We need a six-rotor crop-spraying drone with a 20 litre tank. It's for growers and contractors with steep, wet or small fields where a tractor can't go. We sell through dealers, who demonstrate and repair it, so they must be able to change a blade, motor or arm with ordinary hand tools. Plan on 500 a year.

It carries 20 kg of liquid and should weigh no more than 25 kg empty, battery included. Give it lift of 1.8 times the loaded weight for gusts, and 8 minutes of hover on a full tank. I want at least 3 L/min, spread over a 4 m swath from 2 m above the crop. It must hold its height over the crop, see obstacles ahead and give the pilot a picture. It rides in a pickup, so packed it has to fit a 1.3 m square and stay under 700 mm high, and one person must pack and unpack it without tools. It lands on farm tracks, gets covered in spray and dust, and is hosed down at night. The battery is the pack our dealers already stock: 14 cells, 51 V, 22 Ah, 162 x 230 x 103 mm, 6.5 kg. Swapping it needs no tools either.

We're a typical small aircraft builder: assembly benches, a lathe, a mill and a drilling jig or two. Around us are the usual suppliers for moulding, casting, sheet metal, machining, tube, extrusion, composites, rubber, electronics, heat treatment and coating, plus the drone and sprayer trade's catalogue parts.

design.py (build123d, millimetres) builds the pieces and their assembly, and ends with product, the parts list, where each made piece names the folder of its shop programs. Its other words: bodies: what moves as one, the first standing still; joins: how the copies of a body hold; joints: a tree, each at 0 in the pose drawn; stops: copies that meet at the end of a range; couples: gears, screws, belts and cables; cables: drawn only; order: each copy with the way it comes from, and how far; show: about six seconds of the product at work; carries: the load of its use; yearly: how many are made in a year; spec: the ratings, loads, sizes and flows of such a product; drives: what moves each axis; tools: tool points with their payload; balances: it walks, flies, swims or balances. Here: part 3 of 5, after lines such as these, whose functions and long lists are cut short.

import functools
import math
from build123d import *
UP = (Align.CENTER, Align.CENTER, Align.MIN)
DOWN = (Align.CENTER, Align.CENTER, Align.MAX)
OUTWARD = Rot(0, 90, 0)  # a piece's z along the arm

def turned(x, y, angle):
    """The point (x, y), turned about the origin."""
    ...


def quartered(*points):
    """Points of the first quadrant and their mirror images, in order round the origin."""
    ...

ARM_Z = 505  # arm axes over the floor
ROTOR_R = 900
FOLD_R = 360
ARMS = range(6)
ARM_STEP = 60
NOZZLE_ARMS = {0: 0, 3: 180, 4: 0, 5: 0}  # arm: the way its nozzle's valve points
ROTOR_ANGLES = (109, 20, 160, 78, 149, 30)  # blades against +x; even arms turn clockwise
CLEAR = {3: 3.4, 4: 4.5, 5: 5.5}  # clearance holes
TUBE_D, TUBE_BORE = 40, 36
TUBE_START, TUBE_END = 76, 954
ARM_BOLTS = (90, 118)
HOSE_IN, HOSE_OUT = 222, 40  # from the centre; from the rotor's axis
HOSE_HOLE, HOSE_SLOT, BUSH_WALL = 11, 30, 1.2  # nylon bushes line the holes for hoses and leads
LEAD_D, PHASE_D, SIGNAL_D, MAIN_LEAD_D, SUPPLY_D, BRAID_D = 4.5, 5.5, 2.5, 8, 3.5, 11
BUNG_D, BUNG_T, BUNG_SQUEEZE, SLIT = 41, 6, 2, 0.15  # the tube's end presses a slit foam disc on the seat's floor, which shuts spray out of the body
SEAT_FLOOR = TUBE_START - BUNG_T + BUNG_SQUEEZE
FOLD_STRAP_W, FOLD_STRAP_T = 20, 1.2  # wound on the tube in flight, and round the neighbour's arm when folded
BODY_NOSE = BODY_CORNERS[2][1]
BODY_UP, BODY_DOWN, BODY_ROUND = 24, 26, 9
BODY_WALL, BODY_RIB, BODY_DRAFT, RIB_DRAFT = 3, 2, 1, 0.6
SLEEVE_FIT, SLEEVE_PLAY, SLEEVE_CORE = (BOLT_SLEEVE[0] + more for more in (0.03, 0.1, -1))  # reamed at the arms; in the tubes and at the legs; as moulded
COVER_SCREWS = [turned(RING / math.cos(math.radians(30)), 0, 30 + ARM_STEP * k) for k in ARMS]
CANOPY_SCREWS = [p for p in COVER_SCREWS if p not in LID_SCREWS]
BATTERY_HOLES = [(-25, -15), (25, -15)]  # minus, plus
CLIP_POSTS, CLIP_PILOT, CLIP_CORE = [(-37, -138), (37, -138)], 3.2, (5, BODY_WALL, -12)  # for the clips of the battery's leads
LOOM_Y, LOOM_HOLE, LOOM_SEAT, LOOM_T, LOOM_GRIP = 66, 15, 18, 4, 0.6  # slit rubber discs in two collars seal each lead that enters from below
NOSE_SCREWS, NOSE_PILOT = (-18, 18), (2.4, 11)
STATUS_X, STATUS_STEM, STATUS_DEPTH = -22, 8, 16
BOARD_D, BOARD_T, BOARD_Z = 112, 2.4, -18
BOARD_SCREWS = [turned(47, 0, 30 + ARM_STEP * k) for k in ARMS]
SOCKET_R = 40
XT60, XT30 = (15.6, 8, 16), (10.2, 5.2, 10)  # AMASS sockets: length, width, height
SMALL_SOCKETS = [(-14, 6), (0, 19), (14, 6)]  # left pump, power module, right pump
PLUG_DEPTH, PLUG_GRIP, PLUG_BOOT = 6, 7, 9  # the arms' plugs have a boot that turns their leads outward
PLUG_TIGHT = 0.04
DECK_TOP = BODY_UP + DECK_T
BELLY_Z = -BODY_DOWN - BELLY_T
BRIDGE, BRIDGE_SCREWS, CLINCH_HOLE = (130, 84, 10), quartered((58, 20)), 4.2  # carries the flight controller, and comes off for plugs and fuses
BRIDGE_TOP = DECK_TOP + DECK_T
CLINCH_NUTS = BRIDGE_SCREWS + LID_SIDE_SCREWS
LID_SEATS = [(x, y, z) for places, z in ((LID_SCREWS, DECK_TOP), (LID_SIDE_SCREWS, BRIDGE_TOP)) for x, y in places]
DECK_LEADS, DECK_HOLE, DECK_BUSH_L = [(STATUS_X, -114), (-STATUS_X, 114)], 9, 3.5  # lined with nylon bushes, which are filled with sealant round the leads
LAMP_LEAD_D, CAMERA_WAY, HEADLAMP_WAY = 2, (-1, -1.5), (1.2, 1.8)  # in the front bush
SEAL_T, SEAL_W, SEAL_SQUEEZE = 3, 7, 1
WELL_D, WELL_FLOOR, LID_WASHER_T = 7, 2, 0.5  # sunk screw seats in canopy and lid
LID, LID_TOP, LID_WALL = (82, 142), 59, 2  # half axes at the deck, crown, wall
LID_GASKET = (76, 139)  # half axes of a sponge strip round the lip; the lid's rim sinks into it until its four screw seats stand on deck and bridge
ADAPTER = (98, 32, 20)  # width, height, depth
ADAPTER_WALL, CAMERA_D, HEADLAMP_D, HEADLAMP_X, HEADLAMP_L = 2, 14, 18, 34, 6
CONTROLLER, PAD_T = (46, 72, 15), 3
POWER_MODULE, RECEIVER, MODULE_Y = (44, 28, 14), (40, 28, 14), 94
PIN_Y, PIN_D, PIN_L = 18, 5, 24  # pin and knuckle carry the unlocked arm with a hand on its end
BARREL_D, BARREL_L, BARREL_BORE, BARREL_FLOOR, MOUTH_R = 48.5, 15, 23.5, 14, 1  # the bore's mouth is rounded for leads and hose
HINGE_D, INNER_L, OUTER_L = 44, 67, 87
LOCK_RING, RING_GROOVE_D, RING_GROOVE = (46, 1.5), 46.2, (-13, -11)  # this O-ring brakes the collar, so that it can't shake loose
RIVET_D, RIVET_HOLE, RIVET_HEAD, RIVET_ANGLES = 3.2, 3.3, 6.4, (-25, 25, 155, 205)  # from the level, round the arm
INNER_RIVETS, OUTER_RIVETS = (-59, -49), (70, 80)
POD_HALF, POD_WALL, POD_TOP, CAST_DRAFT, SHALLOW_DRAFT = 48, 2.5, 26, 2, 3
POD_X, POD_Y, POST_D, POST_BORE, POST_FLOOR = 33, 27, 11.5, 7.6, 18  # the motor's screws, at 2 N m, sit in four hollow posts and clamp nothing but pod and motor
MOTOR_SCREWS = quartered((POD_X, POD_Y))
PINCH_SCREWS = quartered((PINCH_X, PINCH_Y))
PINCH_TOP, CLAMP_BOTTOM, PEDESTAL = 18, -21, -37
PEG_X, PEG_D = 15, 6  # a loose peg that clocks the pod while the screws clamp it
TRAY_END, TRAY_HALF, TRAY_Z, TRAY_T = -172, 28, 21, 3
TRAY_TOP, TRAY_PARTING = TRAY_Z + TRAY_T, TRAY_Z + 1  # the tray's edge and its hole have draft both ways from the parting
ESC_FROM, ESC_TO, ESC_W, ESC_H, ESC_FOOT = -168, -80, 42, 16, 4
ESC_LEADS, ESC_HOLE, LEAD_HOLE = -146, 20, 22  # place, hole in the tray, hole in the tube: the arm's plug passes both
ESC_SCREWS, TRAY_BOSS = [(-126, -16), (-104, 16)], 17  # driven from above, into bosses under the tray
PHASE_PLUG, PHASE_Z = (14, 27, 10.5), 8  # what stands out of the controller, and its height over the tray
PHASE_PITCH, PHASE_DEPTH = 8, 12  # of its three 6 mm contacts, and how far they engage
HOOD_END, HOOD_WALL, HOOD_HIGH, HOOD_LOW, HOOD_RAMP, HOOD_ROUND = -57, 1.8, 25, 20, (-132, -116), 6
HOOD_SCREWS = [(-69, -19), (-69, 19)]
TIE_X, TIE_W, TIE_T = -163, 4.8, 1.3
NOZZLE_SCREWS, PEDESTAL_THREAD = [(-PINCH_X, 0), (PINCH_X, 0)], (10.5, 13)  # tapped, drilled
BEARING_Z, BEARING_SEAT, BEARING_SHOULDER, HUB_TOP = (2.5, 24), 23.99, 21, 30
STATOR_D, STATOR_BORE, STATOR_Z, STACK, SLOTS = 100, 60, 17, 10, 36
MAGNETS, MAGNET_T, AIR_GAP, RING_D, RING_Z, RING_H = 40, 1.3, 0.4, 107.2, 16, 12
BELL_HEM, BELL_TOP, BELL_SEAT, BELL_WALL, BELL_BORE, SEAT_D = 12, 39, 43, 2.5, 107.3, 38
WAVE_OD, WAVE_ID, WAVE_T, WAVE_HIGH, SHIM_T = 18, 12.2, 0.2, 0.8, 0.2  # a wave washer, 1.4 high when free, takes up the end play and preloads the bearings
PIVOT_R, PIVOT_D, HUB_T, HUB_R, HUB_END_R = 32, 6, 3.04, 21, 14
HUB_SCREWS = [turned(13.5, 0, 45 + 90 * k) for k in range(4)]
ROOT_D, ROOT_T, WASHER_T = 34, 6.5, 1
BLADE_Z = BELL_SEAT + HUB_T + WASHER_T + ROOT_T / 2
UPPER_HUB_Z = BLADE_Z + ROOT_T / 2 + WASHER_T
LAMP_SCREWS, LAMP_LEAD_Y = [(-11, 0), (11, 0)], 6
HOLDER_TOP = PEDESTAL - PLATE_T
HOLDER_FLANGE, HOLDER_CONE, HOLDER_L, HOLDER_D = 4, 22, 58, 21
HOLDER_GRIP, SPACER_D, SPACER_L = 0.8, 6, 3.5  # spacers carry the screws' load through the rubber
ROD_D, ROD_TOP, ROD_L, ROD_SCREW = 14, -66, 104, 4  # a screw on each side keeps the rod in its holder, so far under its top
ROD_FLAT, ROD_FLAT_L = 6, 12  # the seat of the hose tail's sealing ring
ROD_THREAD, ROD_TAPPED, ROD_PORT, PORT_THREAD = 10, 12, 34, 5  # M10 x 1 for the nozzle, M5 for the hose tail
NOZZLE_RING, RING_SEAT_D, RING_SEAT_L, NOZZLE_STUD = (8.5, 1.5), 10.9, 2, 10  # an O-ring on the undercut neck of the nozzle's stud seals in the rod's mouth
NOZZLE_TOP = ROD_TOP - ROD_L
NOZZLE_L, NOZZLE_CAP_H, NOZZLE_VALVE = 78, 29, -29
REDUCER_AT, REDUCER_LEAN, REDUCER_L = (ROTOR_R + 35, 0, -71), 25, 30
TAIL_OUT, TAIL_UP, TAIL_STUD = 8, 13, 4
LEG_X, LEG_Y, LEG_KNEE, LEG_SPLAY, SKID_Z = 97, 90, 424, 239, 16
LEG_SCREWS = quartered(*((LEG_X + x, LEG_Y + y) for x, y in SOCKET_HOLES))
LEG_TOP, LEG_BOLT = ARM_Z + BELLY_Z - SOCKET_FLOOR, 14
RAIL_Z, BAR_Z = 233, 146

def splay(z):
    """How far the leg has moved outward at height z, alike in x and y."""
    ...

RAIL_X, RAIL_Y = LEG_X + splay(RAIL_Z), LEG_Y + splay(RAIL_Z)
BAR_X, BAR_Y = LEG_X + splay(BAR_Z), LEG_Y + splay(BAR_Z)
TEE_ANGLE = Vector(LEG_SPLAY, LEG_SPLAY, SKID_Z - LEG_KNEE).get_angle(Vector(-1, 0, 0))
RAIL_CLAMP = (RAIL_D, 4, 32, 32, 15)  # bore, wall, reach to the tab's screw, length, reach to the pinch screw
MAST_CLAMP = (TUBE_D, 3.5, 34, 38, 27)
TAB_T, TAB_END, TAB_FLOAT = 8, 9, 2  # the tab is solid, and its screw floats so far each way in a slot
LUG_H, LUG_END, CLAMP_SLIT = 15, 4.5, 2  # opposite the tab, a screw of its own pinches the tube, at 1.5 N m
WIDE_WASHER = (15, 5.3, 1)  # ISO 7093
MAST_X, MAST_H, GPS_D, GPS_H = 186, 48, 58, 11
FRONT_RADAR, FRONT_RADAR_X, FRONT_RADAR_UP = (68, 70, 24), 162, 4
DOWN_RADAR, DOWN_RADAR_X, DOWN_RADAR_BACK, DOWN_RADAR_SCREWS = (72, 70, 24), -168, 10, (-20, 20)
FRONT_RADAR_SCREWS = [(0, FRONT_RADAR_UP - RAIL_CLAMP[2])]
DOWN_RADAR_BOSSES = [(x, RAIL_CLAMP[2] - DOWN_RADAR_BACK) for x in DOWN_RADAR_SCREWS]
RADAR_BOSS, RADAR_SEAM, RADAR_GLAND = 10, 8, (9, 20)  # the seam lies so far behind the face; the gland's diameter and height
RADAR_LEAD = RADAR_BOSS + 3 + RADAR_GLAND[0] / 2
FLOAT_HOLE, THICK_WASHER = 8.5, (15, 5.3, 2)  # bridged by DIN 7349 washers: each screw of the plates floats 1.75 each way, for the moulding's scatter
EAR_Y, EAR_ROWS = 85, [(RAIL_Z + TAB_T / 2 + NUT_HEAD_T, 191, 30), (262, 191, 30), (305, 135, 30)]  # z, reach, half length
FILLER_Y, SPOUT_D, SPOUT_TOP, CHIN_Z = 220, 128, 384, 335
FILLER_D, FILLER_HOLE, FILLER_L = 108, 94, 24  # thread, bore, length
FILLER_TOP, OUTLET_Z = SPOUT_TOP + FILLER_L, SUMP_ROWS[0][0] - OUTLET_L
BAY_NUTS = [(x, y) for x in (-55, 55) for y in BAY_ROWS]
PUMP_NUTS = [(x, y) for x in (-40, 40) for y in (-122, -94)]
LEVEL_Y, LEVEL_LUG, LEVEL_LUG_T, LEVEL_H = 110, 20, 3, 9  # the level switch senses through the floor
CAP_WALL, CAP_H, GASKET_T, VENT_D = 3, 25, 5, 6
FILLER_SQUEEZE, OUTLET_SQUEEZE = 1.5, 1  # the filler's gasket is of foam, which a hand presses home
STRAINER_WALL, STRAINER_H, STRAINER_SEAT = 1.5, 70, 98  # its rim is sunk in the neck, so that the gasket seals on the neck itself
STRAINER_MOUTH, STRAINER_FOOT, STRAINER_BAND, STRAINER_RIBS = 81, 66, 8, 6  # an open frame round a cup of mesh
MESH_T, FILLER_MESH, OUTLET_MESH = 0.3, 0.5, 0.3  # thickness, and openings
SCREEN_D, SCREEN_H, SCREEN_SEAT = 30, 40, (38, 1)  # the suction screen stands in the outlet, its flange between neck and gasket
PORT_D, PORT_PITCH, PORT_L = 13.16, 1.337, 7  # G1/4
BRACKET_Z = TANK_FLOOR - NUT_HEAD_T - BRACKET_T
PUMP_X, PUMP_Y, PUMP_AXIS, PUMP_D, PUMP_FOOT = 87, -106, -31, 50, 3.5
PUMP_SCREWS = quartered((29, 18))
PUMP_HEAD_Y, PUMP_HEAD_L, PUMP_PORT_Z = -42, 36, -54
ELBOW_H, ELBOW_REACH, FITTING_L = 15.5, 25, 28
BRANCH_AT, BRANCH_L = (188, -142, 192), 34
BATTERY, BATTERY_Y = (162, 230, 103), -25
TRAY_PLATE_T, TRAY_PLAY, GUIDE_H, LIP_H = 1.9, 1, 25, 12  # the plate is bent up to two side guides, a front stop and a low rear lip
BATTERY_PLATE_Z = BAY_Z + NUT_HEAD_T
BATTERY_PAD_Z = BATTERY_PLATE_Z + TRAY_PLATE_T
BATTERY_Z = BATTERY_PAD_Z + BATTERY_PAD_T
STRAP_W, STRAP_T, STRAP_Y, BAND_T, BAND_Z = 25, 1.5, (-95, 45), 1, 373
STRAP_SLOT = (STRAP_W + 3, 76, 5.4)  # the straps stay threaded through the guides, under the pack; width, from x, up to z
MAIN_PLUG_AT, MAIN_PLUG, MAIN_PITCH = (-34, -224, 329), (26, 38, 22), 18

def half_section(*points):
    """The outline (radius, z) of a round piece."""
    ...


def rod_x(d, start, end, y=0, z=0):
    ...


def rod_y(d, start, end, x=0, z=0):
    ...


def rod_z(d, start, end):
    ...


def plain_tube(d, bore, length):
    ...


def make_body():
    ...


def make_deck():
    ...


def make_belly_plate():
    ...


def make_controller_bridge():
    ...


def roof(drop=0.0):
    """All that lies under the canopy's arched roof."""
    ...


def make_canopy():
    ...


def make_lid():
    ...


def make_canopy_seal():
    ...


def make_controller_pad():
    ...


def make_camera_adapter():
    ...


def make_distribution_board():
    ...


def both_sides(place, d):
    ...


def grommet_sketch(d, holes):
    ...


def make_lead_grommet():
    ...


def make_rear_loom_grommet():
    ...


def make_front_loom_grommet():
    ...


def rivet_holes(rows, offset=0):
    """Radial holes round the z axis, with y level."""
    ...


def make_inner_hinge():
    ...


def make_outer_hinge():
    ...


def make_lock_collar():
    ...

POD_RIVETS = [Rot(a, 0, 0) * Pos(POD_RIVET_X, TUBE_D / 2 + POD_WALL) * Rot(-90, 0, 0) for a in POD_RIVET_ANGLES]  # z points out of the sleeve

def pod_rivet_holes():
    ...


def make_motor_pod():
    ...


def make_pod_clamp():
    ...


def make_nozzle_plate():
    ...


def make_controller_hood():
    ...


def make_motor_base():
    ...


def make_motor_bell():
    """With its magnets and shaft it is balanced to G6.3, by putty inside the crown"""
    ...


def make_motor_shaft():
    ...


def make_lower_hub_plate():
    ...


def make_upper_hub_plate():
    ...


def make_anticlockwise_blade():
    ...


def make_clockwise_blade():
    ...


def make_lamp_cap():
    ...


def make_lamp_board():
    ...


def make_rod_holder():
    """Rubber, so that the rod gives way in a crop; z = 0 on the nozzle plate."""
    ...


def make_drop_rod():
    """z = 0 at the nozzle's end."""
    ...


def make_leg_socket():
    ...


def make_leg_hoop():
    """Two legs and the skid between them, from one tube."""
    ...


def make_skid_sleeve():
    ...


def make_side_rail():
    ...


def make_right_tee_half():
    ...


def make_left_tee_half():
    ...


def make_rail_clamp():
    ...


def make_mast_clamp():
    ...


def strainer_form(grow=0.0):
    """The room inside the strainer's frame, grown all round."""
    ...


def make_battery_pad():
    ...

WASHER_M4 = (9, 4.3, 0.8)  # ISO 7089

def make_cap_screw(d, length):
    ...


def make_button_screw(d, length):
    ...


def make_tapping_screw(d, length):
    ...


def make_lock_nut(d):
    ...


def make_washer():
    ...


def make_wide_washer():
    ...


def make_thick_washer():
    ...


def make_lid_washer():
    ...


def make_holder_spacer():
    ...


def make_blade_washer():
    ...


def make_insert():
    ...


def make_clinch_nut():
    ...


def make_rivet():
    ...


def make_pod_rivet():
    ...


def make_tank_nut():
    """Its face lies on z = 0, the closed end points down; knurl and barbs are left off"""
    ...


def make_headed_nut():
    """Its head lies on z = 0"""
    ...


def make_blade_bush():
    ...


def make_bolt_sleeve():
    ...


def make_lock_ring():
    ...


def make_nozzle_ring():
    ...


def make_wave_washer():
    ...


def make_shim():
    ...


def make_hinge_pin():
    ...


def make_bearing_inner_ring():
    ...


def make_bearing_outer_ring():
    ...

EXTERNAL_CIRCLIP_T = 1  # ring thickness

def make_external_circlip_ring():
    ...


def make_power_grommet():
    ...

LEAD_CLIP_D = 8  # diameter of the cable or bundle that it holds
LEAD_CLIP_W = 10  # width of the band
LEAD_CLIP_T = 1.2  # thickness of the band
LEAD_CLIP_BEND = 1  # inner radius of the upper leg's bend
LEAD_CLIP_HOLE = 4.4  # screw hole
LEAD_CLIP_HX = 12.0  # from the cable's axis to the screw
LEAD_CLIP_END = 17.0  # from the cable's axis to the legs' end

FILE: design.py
def make_lead_clip_band():
    r, b = LEAD_CLIP_D / 2 + LEAD_CLIP_T / 2, LEAD_CLIP_BEND + LEAD_CLIP_T / 2  # to the middle of the band: the loop, the upper leg's bend
    zl, zu = r + LEAD_CLIP_T / 2, 1.5 * LEAD_CLIP_T + 0.2
    fall = math.asin((zl - zu - b) / (r + b))
    xb = (r + b) * math.cos(fall)
    deg = math.degrees(fall)
    with BuildPart() as band:
        with BuildLine(Plane.XZ) as path:
            Line((LEAD_CLIP_END, LEAD_CLIP_T / 2), (0, LEAD_CLIP_T / 2))
            CenterArc((0, zl), r, -90, -270 - deg)
            CenterArc((xb, zu + b), b, 180 - deg, 90 + deg)
            Line((xb, zu), (LEAD_CLIP_END, zu))
        with BuildSketch(Plane(origin=(LEAD_CLIP_END, 0, LEAD_CLIP_T / 2), x_dir=(0, 1, 0), z_dir=(-1, 0, 0))):
            Rectangle(LEAD_CLIP_W, LEAD_CLIP_T)
        sweep(path=path.line)
        with Locations((LEAD_CLIP_HX, 0)):
            Cylinder(LEAD_CLIP_HOLE / 2, 10, mode=Mode.SUBTRACT)
        fillet(band.edges().filter_by(Axis.Z).group_by(Axis.X)[-1], 0.4 * LEAD_CLIP_W)  # the legs' rounded ends
    return band.part


def flanged_bush(d, length):
    """Lines a hole d; the flange lies on z = 0."""
    with BuildPart() as bush:
        add([rod_z(d - 0.1, -length, 0), rod_z(d + 3, 0, 1)])
        Hole(d / 2 - BUSH_WALL)
    return bush.part


def make_lead_bush():
    return flanged_bush(LEAD_HOLE, 5.5)


def make_hose_bush():
    return flanged_bush(HOSE_HOLE + 0.4, 5.5)


def make_deck_bush():
    return flanged_bush(DECK_HOLE, DECK_BUSH_L)


def lead_seal(holes):
    """Sealant, as it has set round the leads in a deck bush."""
    with BuildPart() as seal:
        extrude(grommet_sketch(DECK_HOLE - 2 * BUSH_WALL - 0.04, holes), -DECK_BUSH_L)
    return seal.part


def make_tail_lead_seal():
    return lead_seal([((0, 0), LAMP_LEAD_D)])


def make_nose_lead_seal():
    return lead_seal([(CAMERA_WAY, SIGNAL_D), *both_sides(HEADLAMP_WAY, LAMP_LEAD_D)])


def make_lid_gasket():
    """As it is stuck on the canopy's roof."""
    with BuildPart() as gasket:
        with BuildSketch():
            Ellipse(*(r + SEAL_W / 2 for r in LID_GASKET))
            Ellipse(*(r - SEAL_W / 2 for r in LID_GASKET), mode=Mode.SUBTRACT)
        extrude(amount=LID_TOP)
        add(roof(-SEAL_T), mode=Mode.INTERSECT)
        add(roof(), mode=Mode.SUBTRACT)
    return gasket.part


def make_slot_bush():
    with BuildPart() as bush:
        for grow, length in ((-0.1, -3.5), (3, 1)):
            with BuildSketch():
                SlotOverall(HOSE_SLOT + grow, HOSE_HOLE + grow)
                SlotOverall(HOSE_SLOT - 2 * BUSH_WALL, HOSE_HOLE - 2 * BUSH_WALL, mode=Mode.SUBTRACT)
            extrude(amount=length)
    return bush.part


def make_fold_strap():
    return plain_tube(TUBE_D + 2 * FOLD_STRAP_T, TUBE_D, FOLD_STRAP_W)


# ======== Bought: arm tubes and drives


def make_inner_tube():
    """x = 0 at the aircraft's centre."""
    with BuildPart() as tube:
        add(rod_x(TUBE_D, TUBE_START, FOLD_R - BARREL_FLOOR))
        chamfer(tube.edges().filter_by(GeomType.CIRCLE), 0.5)
        add(rod_x(TUBE_BORE, TUBE_START, FOLD_R), mode=Mode.SUBTRACT)
        with Locations(*((r, 0) for r in ARM_BOLTS)):
            Hole(SLEEVE_PLAY / 2)
        add(rivet_holes(INNER_RIVETS, FOLD_R), rotation=(0, 90, 0), mode=Mode.SUBTRACT)
        with BuildSketch(), Locations((HOSE_IN, 0)):
            SlotOverall(HOSE_SLOT, HOSE_HOLE)
        extrude(amount=-TUBE_D, mode=Mode.SUBTRACT)
    return tube.part


def make_outer_tube():
    """x = 0 on the rotor's axis."""
    fold = FOLD_R - ROTOR_R
    with BuildPart() as tube:
        add(rod_x(TUBE_D, fold + BARREL_FLOOR, TUBE_END - ROTOR_R))
        chamfer(tube.edges().filter_by(GeomType.CIRCLE), 0.5)
        add(rod_x(TUBE_BORE, fold, TUBE_END - ROTOR_R), mode=Mode.SUBTRACT)
        add(rivet_holes(OUTER_RIVETS, fold), rotation=(0, 90, 0), mode=Mode.SUBTRACT)
        add(pod_rivet_holes(), mode=Mode.SUBTRACT)
        for x, d, z in ((ESC_LEADS, LEAD_HOLE, TUBE_D), (PEG_X, PEG_D, TUBE_D), (HOSE_OUT, HOSE_HOLE + 1, -TUBE_D)):
            with Locations((x, 0)):
                add(rod_z(d, 0, z), mode=Mode.SUBTRACT)
    return tube.part


TOOTH = (35, 48.8, 3.2)  # from, to, width


@functools.cache
def make_stator_core():
    with BuildPart() as core:
        with BuildSketch():
            Circle(STATOR_D / 2)
            with PolarLocations(STATOR_D / 2, SLOTS, start_angle=180 / SLOTS):
                Rectangle(4, 1.6, mode=Mode.SUBTRACT)
            Circle(TOOTH[1], mode=Mode.SUBTRACT)
            Circle(TOOTH[0])
            with PolarLocations((TOOTH[0] + TOOTH[1]) / 2, SLOTS):
                Rectangle(TOOTH[1] - TOOTH[0] + 1, TOOTH[2])
            Circle(STATOR_BORE / 2, mode=Mode.SUBTRACT)
        extrude(amount=STACK)
        chamfer(core.edges().filter_by(GeomType.CIRCLE).filter_by(lambda edge: edge.radius < TOOTH[0] - 1), 0.3)
    return core.part


def make_stator_windings():
    inner, outer, overhang = TOOTH[0] + 1, TOOTH[1] - 0.5, 3
    with BuildPart() as coils:
        with BuildSketch(Plane.XY.offset(-overhang)):
            with PolarLocations(0, SLOTS):
                Polygon((inner, -2.8), (outer, -3.8), (outer, 3.8), (inner, 2.8), align=None)
        extrude(amount=STACK + 2 * overhang)
        with Locations((0, 0, -overhang - 1)):  # the ring that links the coils
            add(plain_tube(2 * inner + 8, 2 * inner + 2, 1.5))
        add(make_stator_core(), mode=Mode.SUBTRACT)
    return coils.part


def make_magnet_ring():
    face = STATOR_D / 2 + AIR_GAP
    with BuildPart() as ring:
        with BuildSketch():
            Circle(RING_D / 2)
            Circle(face, mode=Mode.SUBTRACT)
            with PolarLocations(face, MAGNETS):
                Rectangle(2 * MAGNET_T, 1.4, mode=Mode.SUBTRACT)
        extrude(amount=RING_H)
        chamfer(ring.edges().filter_by(GeomType.CIRCLE).filter_by(lambda edge: edge.radius > face + MAGNET_T), 0.3)
    return ring.part

def make_speed_controller():
    with BuildPart() as esc:
        with BuildSketch(), Locations(((ESC_FROM + ESC_TO) / 2, 0)):
            RectangleRounded(ESC_TO - ESC_FROM, ESC_W, 3)
        extrude(amount=ESC_H)
        chamfer(esc.edges().group_by(Axis.Z)[-1], 2)
        with Locations(*ESC_SCREWS):
            add([rod_z(CLEAR[3], 0, ESC_FOOT), rod_z(6.5, ESC_FOOT, ESC_H)], mode=Mode.SUBTRACT)
        add(phase_shell(-1, -PHASE_DEPTH - 0.5, 0), mode=Mode.SUBTRACT)
    return esc.part


def phase_shell(grow, start, end):
    """The keyed outline of the motor's plug, along x from the controller's end."""
    _, width, height = PHASE_PLUG
    return Pos(ESC_TO, 0, PHASE_Z) * Rot(90, 0, 0) * OUTWARD * keyed(width + 2 * grow, height + 2 * grow, start, end)


def make_phase_plug():
    with BuildPart() as plug:
        add([phase_shell(0, 0, PHASE_PLUG[0]), phase_shell(PLUG_TIGHT / 2 - 1, -PHASE_DEPTH, 0)])
    return plug.part


def make_hood_tie():
    def loop(grow):
        r, top = TUBE_D / 2, TRAY_TOP + HOOD_HIGH
        lean = math.degrees(math.atan2(TRAY_Z, TRAY_HALF) - math.acos(r / math.hypot(TRAY_HALF, TRAY_Z)))
        x, z = turned(r, 0, lean)
        with BuildSketch(Plane.YZ) as hull:
            Polygon((x, z), (TRAY_HALF, TRAY_Z), (TRAY_HALF, top), (-TRAY_HALF, top), (-TRAY_HALF, TRAY_Z), (-x, z), align=None)
            fillet(hull.vertices().group_by(Axis.Y)[-1], HOOD_ROUND + 1)
            Circle(r)
            if grow:
                offset(amount=grow)
        return hull.sketch

    with BuildPart() as tie:
        extrude(loop(TIE_T), TIE_W / 2, both=True)
        extrude(loop(0), TIE_W / 2, both=True, mode=Mode.SUBTRACT)
        with Locations((0, TRAY_HALF + 3, TRAY_TOP + 8)):
            Box(8, 5, 8)
    return tie.part


# ======== Bought: spray system


def make_nozzle_body():
    neck = NOZZLE_RING[0] / 2
    with BuildPart() as body:
        revolve(half_section((0, NOZZLE_STUD), (ROD_THREAD / 2, NOZZLE_STUD), (ROD_THREAD / 2, RING_SEAT_L), (neck, RING_SEAT_L), (neck, 0), (7.5, 0), (7.5, -44), (14.5, -52), (14.5, -66),
                             (10, -70), (10, -NOZZLE_L - 6), (10.6, -NOZZLE_L - 6), (10, -NOZZLE_L - 9), (10, -NOZZLE_L - 18), (0, -NOZZLE_L - 18)), Axis.Z)
        with BuildSketch():
            RegularPolygon(8.5, 6, major_radius=False)
        extrude(amount=-9)
        for d, start, end in ((18, 0, 16), (30, 14, 28), (13, 28, 38)):  # the anti-drip diaphragm valve
            add(rod_x(d, start, end, 0, NOZZLE_VALVE))
        Hole(2.5)
    return body.part


def make_nozzle_cap():
    with BuildPart() as cap:
        revolve(half_section((10, 0), (13, 0), (16, -5), (16, -20), (11, -NOZZLE_CAP_H), (6, -NOZZLE_CAP_H), (6, -21), (10, -21), (10, -9), (10.6, -6), (10, -6)), Axis.Z)
        with PolarLocations(16, 6), Locations((0, 0, -13)):
            Box(5, 4, 13)
    return cap.part


def make_nozzle_tip():
    with BuildPart() as tip:
        revolve(half_section((0, -18), (9.5, -18), (9.5, -21), (6, -21), (6, -33), (3.5, -36), (0, -36)), Axis.Z)
        add(rod_z(5, -32, -18), mode=Mode.SUBTRACT)
        with Locations((0, 0, -36)):
            Box(12, 1, 9, mode=Mode.SUBTRACT)
    return tip.part


def make_hose_tail():
    """z = 0 on the rod; the barb points to -x."""
    with BuildPart() as tail:
        add([rod_z(PORT_THREAD, -TAIL_STUD, 0), rod_z(7, 0, TAIL_OUT + 3), rod_x(4, -TAIL_UP, 0, 0, TAIL_OUT), rod_x(4.6, 2 - TAIL_UP, 4 - TAIL_UP, 0, TAIL_OUT)])
        add([rod_z(2.8, -TAIL_STUD, TAIL_OUT + 1.5), rod_x(2.8, -TAIL_UP, 0, 0, TAIL_OUT)], mode=Mode.SUBTRACT)
    return tail.part


def make_reducer():
    half = REDUCER_L / 2
    with BuildPart() as body:
        revolve(half_section((3, 3 - half), (6, 3 - half), (6, -4), (4.5, -2.5), (4.5, -1), (7, 1.5), (7, half - 4), (4, half - 4), (4, 0), (3, 0)), Axis.Z)
    return body.part


def make_reducer_collar():
    with BuildPart() as collar:
        with Locations((0, 0, REDUCER_L / 2 - 4)):
            add(plain_tube(13, 8, 4))
    return collar.part


def make_small_reducer_collar():
    with BuildPart() as collar:
        with Locations((0, 0, -REDUCER_L / 2)):
            add(plain_tube(11, 6, 3))
    return collar.part


def make_hose_branch():
    with BuildPart() as branch:
        add(rod_z(14, -BRANCH_L / 2, 0))
        with BuildSketch(Plane.XY.offset(-2)):
            SlotCenterToCenter(14, 14, rotation=90)
        extrude(amount=BRANCH_L / 2 + 2)
        add(rod_z(8, -BRANCH_L / 2, 4), mode=Mode.SUBTRACT)
        with GridLocations(0, 14, 1, 2):
            add(rod_z(8, 1, BRANCH_L / 2), mode=Mode.SUBTRACT)
    return branch.part


def threaded_port(high):
    """A G1/4 stud under its hexagon, as push-in fittings have it."""
    with BuildPart() as stud:
        add(rod_z(PORT_D, -PORT_L, 0))
        with BuildSketch():
            RegularPolygon(8, 6, major_radius=False)
        extrude(amount=5.5)
        add(rod_z(14, 0, high))
    return stud.part


def make_outlet_tee():
    with BuildPart() as tee:
        add(threaded_port(ELBOW_H))
        add(rod_x(17, -20, 20, 0, ELBOW_H + 2))
        add(rod_x(10, -20, 20, 0, ELBOW_H + 2), mode=Mode.SUBTRACT)
        add(rod_z(8, -PORT_L, ELBOW_H + 2), mode=Mode.SUBTRACT)
    return tee.part


def make_inlet_elbow():
    with BuildPart() as elbow:
        add(threaded_port(ELBOW_H))
        add(rod_x(17, -8, ELBOW_REACH, 0, ELBOW_H))
        add(rod_x(10, -5, ELBOW_REACH, 0, ELBOW_H), mode=Mode.SUBTRACT)
        add(rod_z(8, -PORT_L, ELBOW_H), mode=Mode.SUBTRACT)
    return elbow.part


def make_outlet_fitting():
    with BuildPart() as fitting:
        add(threaded_port(FITTING_L))
        Hole(3)
        add(rod_z(8, FITTING_L - 18, FITTING_L), mode=Mode.SUBTRACT)
    return fitting.part


def slits(count, width, start, bottom, top):
    with BuildPart() as blades:
        with BuildSketch(Plane.XY.offset(bottom)), PolarLocations(start, count):
            Rectangle(FILLER_HOLE / 2, width, align=(Align.MIN, Align.CENTER))
        extrude(amount=top - bottom)
    return blades.part


def make_strainer_mesh():
    with BuildPart() as cup:
        add(strainer_form())
        add(strainer_form(-MESH_T), mode=Mode.SUBTRACT)
        add(slits(48, FILLER_MESH, 10, -STRAINER_H, -STRAINER_BAND), mode=Mode.SUBTRACT)
    return cup.part


def make_outlet_screen():
    """A thimble; its flange lies on z = 0."""
    (seat, flange), r = SCREEN_SEAT, SCREEN_D / 2
    with BuildPart() as screen:
        revolve(half_section((r - MESH_T, 0), (seat / 2 - 0.3, 0), (seat / 2 - 0.3, flange), (r, flange), (r, SCREEN_H), (0, SCREEN_H), (0, SCREEN_H - MESH_T), (r - MESH_T, SCREEN_H - MESH_T)), Axis.Z)
        add(slits(36, OUTLET_MESH, 6, flange + 1, SCREEN_H), mode=Mode.SUBTRACT)
    return screen.part


def make_flow_meter():
    """Its stem, along -x, plugs into a push-in fitting."""
    with BuildPart() as meter:
        add(rod_x(10 + PLUG_TIGHT, -16, 2))
        add(rod_x(16, 2, 40))
        add(rod_y(30, -9, 9, 20, -12))
        add(rod_x(7, -16, 40), mode=Mode.SUBTRACT)
        add(rod_x(10, 26, 40), mode=Mode.SUBTRACT)
    return meter.part


def make_level_switch():
    """Lies under the tank's floor, which is at z = 0."""
    with BuildPart() as switch:
        with BuildSketch():
            SlotCenterToCenter(2 * LEVEL_LUG, 14)
            with GridLocations(2 * LEVEL_LUG, 0, 2, 1):
                Circle(CLEAR[5] / 2, mode=Mode.SUBTRACT)
        extrude(amount=-LEVEL_LUG_T)
        add(rod_z(26, -LEVEL_H, 0))
    return switch.part


def make_vent_valve():
    """A duckbill that lets air into the tank and no liquid out; its flange lies on z = 0"""
    r = VENT_D / 2 + 0.2
    with BuildPart() as valve:
        revolve(half_section((1.5, 1.5), (6, 1.5), (6, 0), (r, 0), (r, -CAP_WALL), (r + 0.3, -CAP_WALL), (r - 0.7, -CAP_WALL - 3), (1.2, -13), (0.4, -13), (1.5, -CAP_WALL - 3)), Axis.Z)
    return valve.part


def make_pump_motor():
    """z = 0 on its foot, the shaft along y."""
    with BuildPart() as motor:
        with BuildSketch():
            RectangleRounded(68, 48, 5)
            with Locations(*PUMP_SCREWS):
                Circle(CLEAR[4] / 2, mode=Mode.SUBTRACT)
        extrude(amount=-PUMP_FOOT)
        with Locations((0, 0, -PUMP_FOOT)):
            Box(30, 40, 8, align=DOWN)
        add(rod_y(PUMP_D, PUMP_HEAD_Y, 34, 0, PUMP_AXIS))
        add(rod_y(24.6, -22, 24, 0, PUMP_AXIS), mode=Mode.SUBTRACT)
        add(rod_y(6.05, PUMP_HEAD_Y, 31, 0, PUMP_AXIS), mode=Mode.SUBTRACT)
        add(rod_y(38, PUMP_HEAD_Y, -30, 0, PUMP_AXIS), mode=Mode.SUBTRACT)
    return motor.part


def make_pump_rotor():
    """Magnet rotor, shaft and the eccentric that rocks the diaphragm"""
    with BuildPart() as rotor:
        add(rod_y(6, -38, 30, 0, PUMP_AXIS))
        add(rod_y(24, -21.9, 23.9, 0, PUMP_AXIS))
        add(rod_y(26, -41.5, -32, 2, PUMP_AXIS))
    return rotor.part


def make_pump_head():
    """Of the right pump: its valves let the liquid in at -x, and out at +x."""
    y = PUMP_HEAD_Y - PUMP_HEAD_L / 2
    with BuildPart() as head:
        with BuildSketch(Plane.XZ.offset(-PUMP_HEAD_Y)):
            with Locations((0, PUMP_AXIS)):
                Circle(28)
            with Locations((0, PUMP_PORT_Z - 3)):
                RectangleRounded(PUMP_D, 34, 5)
            with Locations((0, -74)):  # pressure switch
                RectangleRounded(38, 18, 6)
        extrude(amount=PUMP_HEAD_L)
        with BuildSketch(Plane.XZ.offset(PUMP_HEAD_L - PUMP_HEAD_Y)):
            with Locations((0, PUMP_AXIS)):
                Circle(13)
                with PolarLocations(22, 6):
                    Circle(3)
        extrude(amount=2.5)
        add(rod_y(34, PUMP_HEAD_Y - 10, PUMP_HEAD_Y - 2, 0, PUMP_AXIS), mode=Mode.SUBTRACT)  # diaphragm chamber
        for side in (-1, 1):
            add(rod_x(PORT_D, *sorted((side * (PUMP_D / 2 - PORT_L - 2), side * PUMP_D / 2)), y, PUMP_PORT_Z), mode=Mode.SUBTRACT)
            add(rod_x(8, *sorted((side * 3, side * PUMP_D / 2)), y, PUMP_PORT_Z), mode=Mode.SUBTRACT)
            with Locations((side * 8, y + 4)):
                add(rod_z(8, PUMP_PORT_Z, PUMP_AXIS), mode=Mode.SUBTRACT)
            add(rod_y(6, y + 4, PUMP_HEAD_Y - 5, side * 8, PUMP_AXIS - 4), mode=Mode.SUBTRACT)
        with Locations((8, y)):  # from the outlet to the pressure switch
            add(rod_z(3, -74, PUMP_PORT_Z), mode=Mode.SUBTRACT)
    return head.part


def make_left_pump_head():
    """The opposite hand: in at +x, and out at -x."""
    with BuildPart() as head:
        add(mirror(make_pump_head(), Plane.YZ, mode=Mode.PRIVATE))
    return head.part


# ======== Bought: battery, plugs, avionics and sensors


def rounded_box(size, radius):
    with BuildPart() as box:
        Box(*size, align=UP)
        fillet(box.edges().filter_by(Axis.Z), radius)
        chamfer(box.edges().group_by(Axis.Z)[-1], radius / 3)
    return box.part


def make_battery():
    return rounded_box(BATTERY, 6)


def make_battery_band():
    with BuildPart() as band:
        with BuildSketch():
            RectangleRounded(BATTERY[0] + 2 * BAND_T, BATTERY[1] + 2 * BAND_T, 6 + BAND_T)
            RectangleRounded(*BATTERY[:2], 6, mode=Mode.SUBTRACT)
        extrude(amount=STRAP_W / 2, both=True)
    return band.part


def make_battery_strap():
    """Over the pack, down outside the guides and through their slots; z = 0 under the battery plate."""
    guide, top = BATTERY[0] / 2 + TRAY_PLAY + TRAY_PLATE_T, BATTERY_Z - BATTERY_PLATE_Z + BATTERY[2]
    half = [(guide, STRAP_SLOT[2]), (guide, GUIDE_H), (BATTERY[0] / 2, top)]
    with BuildSketch(Plane.XZ) as loop:
        Polygon(*half, *((-x, z) for x, z in reversed(half)), align=None)
    with BuildPart() as strap:
        extrude(offset(loop.sketch, STRAP_T, mode=Mode.PRIVATE), STRAP_W / 2, both=True)
        extrude(loop.sketch, STRAP_W / 2, both=True, mode=Mode.SUBTRACT)
    return strap.part


def make_battery_lead():
    """The sleeved pair of leads with its boot, in the product's frame."""
    rear, (x, y, z) = BATTERY_Y - BATTERY[1] / 2 - BAND_T, MAIN_PLUG_AT
    with BuildPart() as lead:
        with BuildLine() as path:
            Spline((-64, rear - 10, BAND_Z), (-92, -202, 364), (-96, y + 2, 341), (x - MAIN_PLUG[0] / 2, y, z), tangents=((0, -1, 0), (1, 0, 0)))
        with BuildSketch(Plane(path.wire() @ 0, z_dir=(0, -1, 0))):
            Circle(9)
        sweep(path=path.wire())
        add(rod_y(32, rear - 18, rear + BAND_T, -64, BAND_Z))
        with Locations((0, BATTERY_Y, BAND_Z)):
            add(make_battery_band(), mode=Mode.SUBTRACT)
    return lead.part


def make_battery_plug():
    with BuildPart() as plug:
        Box(*MAIN_PLUG)
        chamfer(plug.edges().filter_by(Axis.X), 4)
        with Locations((MAIN_PLUG[0] / 2, 0)):
            Box(24, 30, 14, mode=Mode.SUBTRACT)
    return plug.part


def make_aircraft_plug():
    """x = 0 where it meets the battery's plug."""
    with BuildPart() as plug:
        Box(20, MAIN_PLUG[1] - 2, MAIN_PLUG[2] - 2, align=(Align.MIN, Align.CENTER, Align.CENTER))
        fillet(plug.edges().filter_by(Axis.X), 4)
        Box(11, 30 + PLUG_TIGHT, 14 + PLUG_TIGHT, align=(Align.MAX, Align.CENTER, Align.CENTER))
    return plug.part


def keyed(length, width, start, end):
    """The outline of an AMASS plug, with its minus end, at +x, chamfered so that it goes in one way only."""
    a, b, c = length / 2, width / 2, width / 3
    with BuildPart() as shell:
        with BuildSketch(Plane.XY.offset(start)):
            Polygon((-a, -b), (a - c, -b), (a, c - b), (a, b - c), (a - c, b), (-a, b), align=None)
        extrude(amount=end - start)
    return shell.part


def power_socket(length, width, height):
    with BuildPart() as socket:
        add(keyed(length, width, 0, height))
        add(keyed(length - 2, width - 2, height - PLUG_DEPTH, height), mode=Mode.SUBTRACT)
    return socket.part


def power_plug(length, width, height, grip):
    with BuildPart() as plug:
        add(keyed(length, width, height, height + grip))
        add(keyed(length - 2 + PLUG_TIGHT, width - 2 + PLUG_TIGHT, height - PLUG_DEPTH + 0.5, height))
    return plug.part


def make_arm_socket():
    return power_socket(*XT60)


def make_arm_plug():
    return power_plug(*XT60, PLUG_BOOT)


def make_small_socket():
    return power_socket(*XT30)


def make_small_plug():
    return power_plug(*XT30, PLUG_GRIP)


def make_flight_controller():
    with BuildPart() as unit:
        add(rounded_box(CONTROLLER, 4))
        with Locations((0, 0, CONTROLLER[2] / 2)), GridLocations(0, CONTROLLER[1], 1, 2):  # sockets for the signal leads
            Box(34, 4, 8, mode=Mode.SUBTRACT)
    return unit.part


def make_power_module():
    return rounded_box(POWER_MODULE, 3)


def make_receiver():
    return rounded_box(RECEIVER, 3)


def make_satellite_receiver():
    r = GPS_D / 2
    with BuildPart() as puck:
        revolve(half_section((2.5, 0), (6, 0), (6, 16), (4, 18), (4, MAST_H - 6), (9, MAST_H), (r, MAST_H), (r, MAST_H + 5), (r - 8, MAST_H + GPS_H - 1), (0, MAST_H + GPS_H), (0, 12), (2.5, 12)), Axis.Z)
    return puck.part


def radar(size, screws):
    """The bosses stand on z = 0, the antenna looks along +z."""
    with BuildPart() as unit:
        with Locations((0, 0, RADAR_BOSS)):
            add(rounded_box(size, 6))
        with BuildSketch(Plane.XY.offset(RADAR_BOSS + size[2] - RADAR_SEAM)):
            Rectangle(size[0] + 1, size[1] + 1)
            RectangleRounded(size[0] - 1.6, size[1] - 1.6, 5.2, mode=Mode.SUBTRACT)
        extrude(amount=0.8, mode=Mode.SUBTRACT)
        with Locations(*screws):
            add(rod_z(14, 0, RADAR_BOSS))
            add(rod_z(5, 0, RADAR_BOSS + 1), mode=Mode.SUBTRACT)
    return unit.part


def make_front_radar():
    """Its lead leaves through a gland on a shoulder, at -y."""
    (d, high), top = RADAR_GLAND, -FRONT_RADAR[1] / 2
    with BuildPart() as unit:
        add(radar(FRONT_RADAR, FRONT_RADAR_SCREWS))
        with BuildSketch(Plane.XY.offset(RADAR_BOSS + 1)), Locations((0, top)):
            Trapezoid(34, 6, 50, align=(Align.CENTER, Align.MIN), rotation=180)
        extrude(amount=d + 4)
        add(rod_y(d, top - high, top, 0, RADAR_LEAD))
    return unit.part


def make_down_radar():
    return radar(DOWN_RADAR, DOWN_RADAR_BOSSES)


def panel_unit(d, rim, depth):
    """A round unit that is sealed into a hole d, in a wall at z = 0, from the front."""
    with BuildPart() as unit:
        revolve(half_section((0, -depth), (d / 2 - 0.1, -depth), (d / 2 - 0.1, 0), (rim / 2, 0), (rim / 2, 2), (rim / 2 - 1.5, 3.5), (0, 4.5)), Axis.Z)
    return unit.part


def make_camera():
    return panel_unit(CAMERA_D, CAMERA_D + 3, 14)


def make_headlamp():
    return panel_unit(HEADLAMP_D, HEADLAMP_D + 3, HEADLAMP_L)


def make_status_lamp():
    return panel_unit(STATUS_STEM, 20, 10)


# ======== Places

HUB = Pos(0, 0, ARM_Z)
FLIP = Rot(180, 0, 0)
ROOTS = [HUB * Rot(0, 0, ARM_STEP * k) for k in ARMS]
FOLDS = [root * Pos(FOLD_R, 0, 0) * OUTWARD for root in ROOTS]
RIVETS = [[fold * Rot(0, 0, a) * Pos(0, HINGE_D / 2, z) * Rot(-90, 0, 0) for z in INNER_RIVETS + OUTER_RIVETS for a in RIVET_ANGLES] for fold in FOLDS]
PODS = [root * Pos(ROTOR_R, 0, 0) for root in ROOTS]
MOTORS = [pod * Pos(0, 0, POD_TOP) for pod in PODS]
ROTORS = [MOTORS[k] * Rot(0, 0, ROTOR_ANGLES[k] - ARM_STEP * k) for k in ARMS]
PIVOTS = [[rotor * Rot(0, 0, a) * Pos(PIVOT_R, 0, 0) for a in (0, 180)] for rotor in ROTORS]
LAMPS = [root * Pos(TUBE_END, 0, 0) * OUTWARD for root in ROOTS]
NOZZLES = [PODS[k] * Pos(0, 0, NOZZLE_TOP) * Rot(0, 0, way - ARM_STEP * k) for k, way in NOZZLE_ARMS.items()]
REDUCERS = [ROOTS[k] * Pos(REDUCER_AT) * Rot(0, REDUCER_LEAN, 0) for k in NOZZLE_ARMS]
ARM_SOCKETS = [root * Pos(SOCKET_R, 0, BOARD_Z + BOARD_T) * Rot(0, 0, -90) for root in ROOTS]  # the chamfered end of each socket lies over its minus pin
AUX_SOCKETS = [HUB * Pos(x, y, BOARD_Z + BOARD_T) * Rot(0, 0, 180) for x, y in SMALL_SOCKETS]
NOSE = HUB * Pos(0, BODY_NOSE, 0) * Rot(-90, 0, 0)
CORNERS = quartered((1, 1))
LEAD_SIDES = (1, 1, -1, -1, 1, -1)  # the side of each tube that its leads run on
CLIPS = [HUB * Pos(x, y, BELLY_Z) * Rot(0, 0, 0 if x > 0 else 180) * FLIP for x, y in CLIP_POSTS]
CLIP_LEGS = 2 * LEAD_CLIP_T + 0.2
SIDES = (-1, 1)
LEGS = [HUB * Pos(x * LEG_X, y * LEG_Y, BELLY_Z) * Rot(0, 0, 90 - 90 * y) for x, y in CORNERS]
LEG_BOLTS = [Pos(x * LEG_X, y * LEG_Y, LEG_TOP - LEG_BOLT) * Rot(0, 90 * x, 0) for x, y in CORNERS]
PUMPS = [Pos(side * PUMP_X, PUMP_Y, BRACKET_Z) for side in SIDES]
BRACKET_SEATS, BAY_SEATS = [Pos(x, y, BRACKET_Z) * FLIP for x, y in PUMP_NUTS], [Pos(x, y, BATTERY_PAD_Z) for x, y in BAY_NUTS]
OVER_WASHER, OVER_THICK_WASHER = Pos(0, 0, WIDE_WASHER[2]), Pos(0, 0, THICK_WASHER[2])
FILLER_CAP = Pos(0, FILLER_Y, FILLER_TOP + GASKET_T - FILLER_SQUEEZE)
OUTLET_CAP = Pos(0, 0, OUTLET_Z - GASKET_T + OUTLET_SQUEEZE) * FLIP


def frame_at(origin, x_dir, z_dir):
    return Location(Plane(origin, x_dir, z_dir))


def tee_place(x, y, z, inward):
    """Where a rail meets the leg in the corner x, y: the tee's x runs down the leg."""
    down = Vector(x * LEG_SPLAY, y * LEG_SPLAY, SKID_Z - LEG_KNEE)
    return frame_at((x * (LEG_X + splay(z)), y * (LEG_Y + splay(z)), z), down, down.cross(Vector(inward)))


TEES = [*(tee_place(x, y, RAIL_Z, (0, -y, 0)) for x, y in CORNERS), *(tee_place(x, 1, BAR_Z, (-x, 0, 0)) for x in SIDES)]


def rail_place(tee, length, leg):
    return tee * Rot(0, 0, TEE_ANGLE) * Pos(leg - length / 2, 0, 0) * OUTWARD


TANK_CLAMPS = [frame_at((x * RAIL_X, y * EAR_Y, RAIL_Z), (-x, 0, 0), (0, -x, 0)) for x, y in CORNERS]
FRONT_CLAMP = frame_at((FRONT_RADAR_X, BAR_Y, BAR_Z), (0, 0, 1), (1, 0, 0))
DOWN_CLAMPS = [frame_at((DOWN_RADAR_X + x, BAR_Y, BAR_Z), (0, -1, 0), (-1, 0, 0)) for x in DOWN_RADAR_SCREWS]
MAST = frame_at((MAST_X, 0, ARM_Z), (0, 1, 0), (-1, 0, 0))
RAIL_CLAMPS = [*TANK_CLAMPS, FRONT_CLAMP, *DOWN_CLAMPS]
CLAMPS = [*((place, RAIL_CLAMP) for place in RAIL_CLAMPS), (MAST, MAST_CLAMP)]


def on_tab(clamp, sizes):
    """The place of the washer on a clamp's tab; both screws of a clamp are driven from its +y."""
    return clamp * Pos(sizes[2], TAB_T / 2, 0) * Rot(-90, 0, 0)


def on_lug(clamp, sizes):
    return clamp * Pos(-sizes[4], LUG_H / 2, 0) * Rot(-90, 0, 0)


if __name__ == "__main__":
    inner_tube, outer_tube, inner_hinge, outer_hinge, collar = make_inner_tube(), make_outer_tube(), make_inner_hinge(), make_outer_hinge(), make_lock_collar()
    pin, rivet, lock_ring, washer, insert, tank_nut = make_hinge_pin(), make_rivet(), make_lock_ring(), make_washer(), make_insert(), make_tank_nut()
    pod, clamp, plate, esc, hood, tie = make_motor_pod(), make_pod_clamp(), make_nozzle_plate(), make_speed_controller(), make_controller_hood(), make_hood_tie()
    base, core, windings, bell, magnets, shaft = make_motor_base(), make_stator_core(), make_stator_windings(), make_motor_bell(), make_magnet_ring(), make_motor_shaft()
    inner_ring, outer_ring, circlip, blade_washer = make_bearing_inner_ring(), make_bearing_outer_ring(), make_external_circlip_ring(), make_blade_washer()
    lower_hub, upper_hub, clockwise, anticlockwise = make_lower_hub_plate(), make_upper_hub_plate(), make_clockwise_blade(), make_anticlockwise_blade()
    lamp_cap, lamp_board, holder, rod, tail = make_lamp_cap(), make_lamp_board(), make_rod_holder(), make_drop_rod(), make_hose_tail()
    nozzle, nozzle_cap, nozzle_tip, reducer, reducer_collar = make_nozzle_body(), make_nozzle_cap(), make_nozzle_tip(), make_reducer(), make_reducer_collar()
    leg_socket, hoop, sleeve, rail, rail_clamp = make_leg_socket(), make_leg_hoop(), make_skid_sleeve(), make_side_rail(), make_rail_clamp()
    right_tee, left_tee, branch, elbow, fitting = make_right_tee_half(), make_left_tee_half(), make_hose_branch(), make_inlet_elbow(), make_outlet_fitting()
    pump_motor, pump_rotor, strap, headlamp = make_pump_motor(), make_pump_rotor(), make_battery_strap(), make_headlamp()
    pod_rivet, small_collar, headed_nut = make_pod_rivet(), make_small_reducer_collar(), make_headed_nut()
    wide_washer, thick_washer = make_wide_washer(), make_thick_washer()
    arm_socket, arm_plug, small_socket, small_plug = make_arm_socket(), make_arm_plug(), make_small_socket(), make_small_plug()
    battery_grommet, battery_pad, clinch_nut, bolt_sleeve, phase_plug = make_power_grommet(), make_battery_pad(), make_clinch_nut(), make_bolt_sleeve(), make_phase_plug()
    wave_washer, shim, blade_bush, nozzle_ring = make_wave_washer(), make_shim(), make_blade_bush(), make_nozzle_ring()
    lead_clip, lead_grommet, lead_bush, hose_bush, slot_bush = make_lead_clip_band(), make_lead_grommet(), make_lead_bush(), make_hose_bush(), make_slot_bush()
    fold_strap, spacer, lid_washer, deck_bush = make_fold_strap(), make_holder_spacer(), make_lid_washer(), make_deck_bush()
    pivots = [pivot for pair in PIVOTS for pivot in pair]

    assembly = Compound(children=[
        HUB * make_body(),  # Body-1
        *[HUB * Pos(x, y, BODY_UP) * insert for x, y in COVER_SCREWS],  # Insert
        *[HUB * Pos(x, y, BODY_WALL - BODY_DOWN) * battery_grommet for x, y in BATTERY_HOLES],  # Battery grommet
        HUB * Pos(0, -LOOM_Y, BODY_WALL - BODY_DOWN) * make_rear_loom_grommet(),  # Rear loom grommet-1
        HUB * Pos(0, LOOM_Y, BODY_WALL - BODY_DOWN) * make_front_loom_grommet(),  # Front loom grommet-1
        *[place * Pos(-LEAD_CLIP_HX, 0, 0) * lead_clip for place in CLIPS],  # Lead clip
        *[place * Pos(0, 0, CLIP_LEGS) * make_tapping_screw(4.2, 16) for place in CLIPS],  # Clip screw
        HUB * Pos(0, 0, BOARD_Z) * make_distribution_board(),  # Distribution board-1
        *[HUB * Pos(x, y, BOARD_Z + BOARD_T) * make_tapping_screw(2.9, 9.5) for x, y in BOARD_SCREWS],  # Board screw
        *[place * arm_socket for place in ARM_SOCKETS],  # Arm socket
        *[place * arm_plug for place in ARM_SOCKETS],  # Arm plug
        *[place * small_socket for place in AUX_SOCKETS],  # Small socket
        *[place * small_plug for place in AUX_SOCKETS],  # Small plug
        HUB * Pos(0, 0, BODY_UP) * make_deck(),  # Deck-1
        HUB * Pos(0, 0, BELLY_Z) * make_belly_plate(),  # Belly plate-1
        *[HUB * Pos(x, y, BODY_UP) * FLIP * clinch_nut for x, y in CLINCH_NUTS],  # Clinch nut
        *[HUB * Pos(x, y, DECK_TOP) * deck_bush for x, y in DECK_LEADS],  # Deck bush
        HUB * Pos(*DECK_LEADS[0], DECK_TOP) * make_tail_lead_seal(),  # Tail lead seal-1
        HUB * Pos(*DECK_LEADS[1], DECK_TOP) * make_nose_lead_seal(),  # Nose lead seal-1
        HUB * Pos(0, 0, DECK_TOP) * make_controller_bridge(),  # Controller bridge-1
        *[HUB * Pos(x, y, BRIDGE_TOP) * make_button_screw(3, 8) for x, y in BRIDGE_SCREWS],  # Bridge screw
        HUB * Pos(0, 0, BRIDGE_TOP) * make_controller_pad(),  # Controller pad-1
        HUB * Pos(0, 0, BRIDGE_TOP + PAD_T) * make_flight_controller(),  # Flight controller-1
        HUB * Pos(0, MODULE_Y, DECK_TOP) * make_power_module(),  # Power module-1
        HUB * Pos(0, -MODULE_Y, DECK_TOP) * make_receiver(),  # Receiver-1
        HUB * Pos(0, 0, DECK_TOP) * make_canopy_seal(),  # Canopy seal-1
        HUB * make_canopy(),  # Canopy-1
        HUB * make_lid_gasket(),  # Lid gasket-1
        HUB * make_lid(),  # Lid-1
        *[HUB * Pos(x, y, DECK_TOP + WELL_FLOOR) * make_button_screw(3, 10) for x, y in CANOPY_SCREWS],  # Cover screw
        *[HUB * Pos(x, y, z + WELL_FLOOR) * lid_washer for x, y, z in LID_SEATS],  # Lid washer
        *[HUB * Pos(x, y, z + WELL_FLOOR + LID_WASHER_T) * make_button_screw(3, 10) for x, y, z in LID_SEATS],  # Lid screw
        NOSE * make_camera_adapter(),  # Camera adapter-1
        *[NOSE * Pos(x, 0, WELL_FLOOR) * make_tapping_screw(2.9, 9.5) for x in NOSE_SCREWS],  # Adapter screw
        NOSE * Pos(0, 0, ADAPTER[2]) * make_camera(),  # Camera-1
        *[NOSE * Pos(side * HEADLAMP_X, 0, ADAPTER[2]) * headlamp for side in SIDES],  # Headlamp
        HUB * Pos(STATUS_X, -BODY_NOSE, 0) * Rot(90, 0, 0) * make_status_lamp(),  # Status lamp-1
        MAST * make_mast_clamp(),  # Mast clamp-1
        on_tab(MAST, MAST_CLAMP) * OVER_WASHER * make_cap_screw(5, 18),  # Mast screw-1
        HUB * Pos(MAST_X, MAST_CLAMP[2], TAB_T / 2) * make_satellite_receiver(),  # Satellite receiver-1

        *[root * inner_tube for root in ROOTS],  # Inner tube
        *[root * frame_at(((SEAT_FLOOR + TUBE_START - side * BUNG_T) / 2, 0, 0), (0, side, 0), (side, 0, 0)) * lead_grommet for root, side in zip(ROOTS, LEAD_SIDES)],  # Lead grommet
        *[ROOTS[k] * Pos(HOSE_IN, 0, -TUBE_D / 2) * FLIP * slot_bush for k in NOZZLE_ARMS],  # Slot bush

        *[fold * Pos(0, 0, -INNER_L - FOLD_STRAP_W - 1) * fold_strap for fold in FOLDS],  # Fold strap
        *[root * Pos(r, 0, -BODY_DOWN) * bolt_sleeve for root in ROOTS for r in ARM_BOLTS],  # Bolt sleeve
        *[root * Pos(r, 0, DECK_TOP) * make_cap_screw(4, 60) for root in ROOTS for r in ARM_BOLTS],  # Arm bolt
        *[root * Pos(r, 0, BELLY_Z) * FLIP * washer for root in ROOTS for r in ARM_BOLTS],  # Arm washer
        *[root * Pos(r, 0, BELLY_Z - WASHER_M4[2]) * FLIP * make_lock_nut(4) for root in ROOTS for r in ARM_BOLTS],  # Arm nut
        *[fold * inner_hinge for fold in FOLDS],  # Inner hinge
        *[fold * outer_hinge for fold in FOLDS],  # Outer hinge
        *[root * Pos(FOLD_R, PIN_Y, -PIN_L / 2) * pin for root in ROOTS],  # Hinge pin
        *[fold * collar for fold in FOLDS],  # Lock collar
        *[place * rivet for places in RIVETS for place in places],  # Rivet
        *[fold * Pos(0, 0, sum(RING_GROOVE) / 2) * lock_ring for fold in FOLDS],  # Lock ring
        *[place * outer_tube for place in PODS],  # Outer tube
        *[place * Pos(ESC_LEADS, 0, TUBE_D / 2) * lead_bush for place in PODS],  # Lead bush
        *[place * pod for place in PODS],  # Motor pod
        *[place * clamp for place in PODS],  # Pod clamp
        *[place * Pos(x, y, CLAMP_BOTTOM) * FLIP * make_cap_screw(4, 30) for place in PODS for x, y in PINCH_SCREWS],  # Pinch screw
        *[place * seat * pod_rivet for place in PODS for seat in POD_RIVETS],  # Pod rivet
        *[place * Pos(x, y, POST_FLOOR) * FLIP * make_cap_screw(4, 16) for place in PODS for x, y in MOTOR_SCREWS],  # Motor screw
        *[place * Pos(0, 0, TRAY_TOP) * esc for place in PODS],  # Speed controller
        *[place * Pos(x, y, TRAY_TOP + ESC_FOOT) * make_button_screw(3, 10) for place in PODS for x, y in ESC_SCREWS],  # Controller screw
        *[place * Pos(0, 0, TRAY_TOP) * phase_plug for place in PODS],  # Phase plug
        *[place * Pos(0, 0, TRAY_TOP) * hood for place in PODS],  # Controller hood
        *[place * Pos(x, y, TRAY_TOP + WELL_FLOOR) * make_button_screw(3, 8) for place in PODS for x, y in HOOD_SCREWS],  # Hood screw
        *[place * Pos(TIE_X, 0, 0) * tie for place in PODS],  # Hood tie
        *[place * lamp_cap for place in LAMPS],  # Lamp cap
        *[place * lamp_board for place in LAMPS],  # Lamp board
        *[place * Pos(x, y, 0) * FLIP * make_tapping_screw(2.2, 6.5) for place in LAMPS for x, y in LAMP_SCREWS],  # Lamp screw

        *[motor * base for motor in MOTORS],  # Motor base
        *[motor * Pos(0, 0, STATOR_Z) * core for motor in MOTORS],  # Stator core
        *[motor * Pos(0, 0, STATOR_Z) * windings for motor in MOTORS],  # Stator windings
        *[motor * Pos(0, 0, z) * outer_ring for motor in MOTORS for z in BEARING_Z],  # Bearing outer ring
        *[rotor * Pos(0, 0, z) * inner_ring for rotor in ROTORS for z in BEARING_Z],  # Bearing inner ring
        *[rotor * shaft for rotor in ROTORS],  # Motor shaft
        *[rotor * Pos(0, 0, BEARING_Z[0] - EXTERNAL_CIRCLIP_T) * circlip for rotor in ROTORS],  # Circlip
        *[rotor * Pos(0, 0, HUB_TOP) * wave_washer for rotor in ROTORS],  # Wave washer
        *[rotor * Pos(0, 0, HUB_TOP + WAVE_HIGH) * shim for rotor in ROTORS],  # Shim
        *[rotor * bell for rotor in ROTORS],  # Motor bell
        *[rotor * Pos(0, 0, RING_Z) * magnets for rotor in ROTORS],  # Magnet ring
        *[rotor * Pos(0, 0, BELL_SEAT) * lower_hub for rotor in ROTORS],  # Lower hub plate
        *[rotor * Pos(0, 0, UPPER_HUB_Z) * upper_hub for rotor in ROTORS],  # Upper hub plate
        *[rotor * Pos(x, y, BELL_SEAT + HUB_T) * make_cap_screw(4, 10) for rotor in ROTORS for x, y in HUB_SCREWS],  # Hub screw
        *[pivot * Pos(0, 0, BELL_SEAT) * FLIP * make_button_screw(6, 25) for pivot in pivots],  # Pivot bolt
        *[pivot * Pos(0, 0, UPPER_HUB_Z + HUB_T) * make_lock_nut(6) for pivot in pivots],  # Pivot nut
        *[pivot * Pos(0, 0, z) * blade_washer for pivot in pivots for z in (BELL_SEAT + HUB_T, UPPER_HUB_Z - WASHER_T)],  # Blade washer
        *[pivot * Pos(0, 0, BLADE_Z - ROOT_T / 2) * blade_bush for pivot in pivots],  # Blade bush
        *[pivot * Pos(0, 0, BLADE_Z) * clockwise for pair in PIVOTS[0::2] for pivot in pair],  # Clockwise blade
        *[pivot * Pos(0, 0, BLADE_Z) * anticlockwise for pair in PIVOTS[1::2] for pivot in pair],  # Anticlockwise blade

        *[place * Pos(0, 0, HOLDER_TOP) * plate for place in PODS],  # Nozzle plate
        *[PODS[k] * Pos(x, y, HOLDER_TOP) * FLIP * make_button_screw(4, 10) for k in ARMS if k not in NOZZLE_ARMS for x, y in NOZZLE_SCREWS],  # Plate screw
        *[PODS[k] * Pos(HOSE_OUT, 0, -TUBE_D / 2 - POD_WALL) * FLIP * hose_bush for k in NOZZLE_ARMS],  # Hose bush
        *[PODS[k] * Pos(x, y, HOLDER_TOP) * FLIP * spacer for k in NOZZLE_ARMS for x, y in NOZZLE_SCREWS],  # Holder spacer
        *[PODS[k] * Pos(x, y, HOLDER_TOP - SPACER_L) * FLIP * washer for k in NOZZLE_ARMS for x, y in NOZZLE_SCREWS],  # Holder washer
        *[PODS[k] * Pos(x, y, HOLDER_TOP - SPACER_L - WASHER_M4[2]) * FLIP * make_button_screw(4, 16) for k in NOZZLE_ARMS for x, y in NOZZLE_SCREWS],  # Holder screw
        *[PODS[k] * Pos(0, 0, HOLDER_TOP) * holder for k in NOZZLE_ARMS],  # Rod holder
        *[PODS[k] * Pos(0, 0, NOZZLE_TOP) * rod for k in NOZZLE_ARMS],  # Drop rod
        *[PODS[k] * Pos(0, side * HOLDER_D / 2, ROD_TOP - ROD_SCREW) * Rot(-90 * side, 0, 0) * make_button_screw(3, 10) for k in NOZZLE_ARMS for side in SIDES],  # Rod screw
        *[PODS[k] * Pos(ROD_FLAT, 0, NOZZLE_TOP + ROD_PORT) * OUTWARD * tail for k in NOZZLE_ARMS],  # Hose tail
        *[place * Pos(0, 0, RING_SEAT_L / 2) * nozzle_ring for place in NOZZLES],  # Nozzle ring
        *[place * nozzle for place in NOZZLES],  # Nozzle body
        *[place * Pos(0, 0, -NOZZLE_L) * nozzle_cap for place in NOZZLES],  # Nozzle cap
        *[place * Pos(0, 0, -NOZZLE_L) * nozzle_tip for place in NOZZLES],  # Nozzle tip
        *[place * reducer for place in REDUCERS],  # Hose reducer
        *[place * reducer_collar for place in REDUCERS],  # Reducer collar
        *[place * small_collar for place in REDUCERS],  # Small reducer collar

        *[place * leg_socket for place in LEGS],  # Leg socket
        *[HUB * Pos(x, y, -BODY_DOWN) * bolt_sleeve for x, y in LEG_SCREWS],  # Leg sleeve
        *[HUB * Pos(x, y, DECK_TOP) * make_cap_screw(4, 60) for x, y in LEG_SCREWS],  # Socket screw
        *[Rot(0, 0, a) * hoop for a in (180, 0)],  # Leg hoop
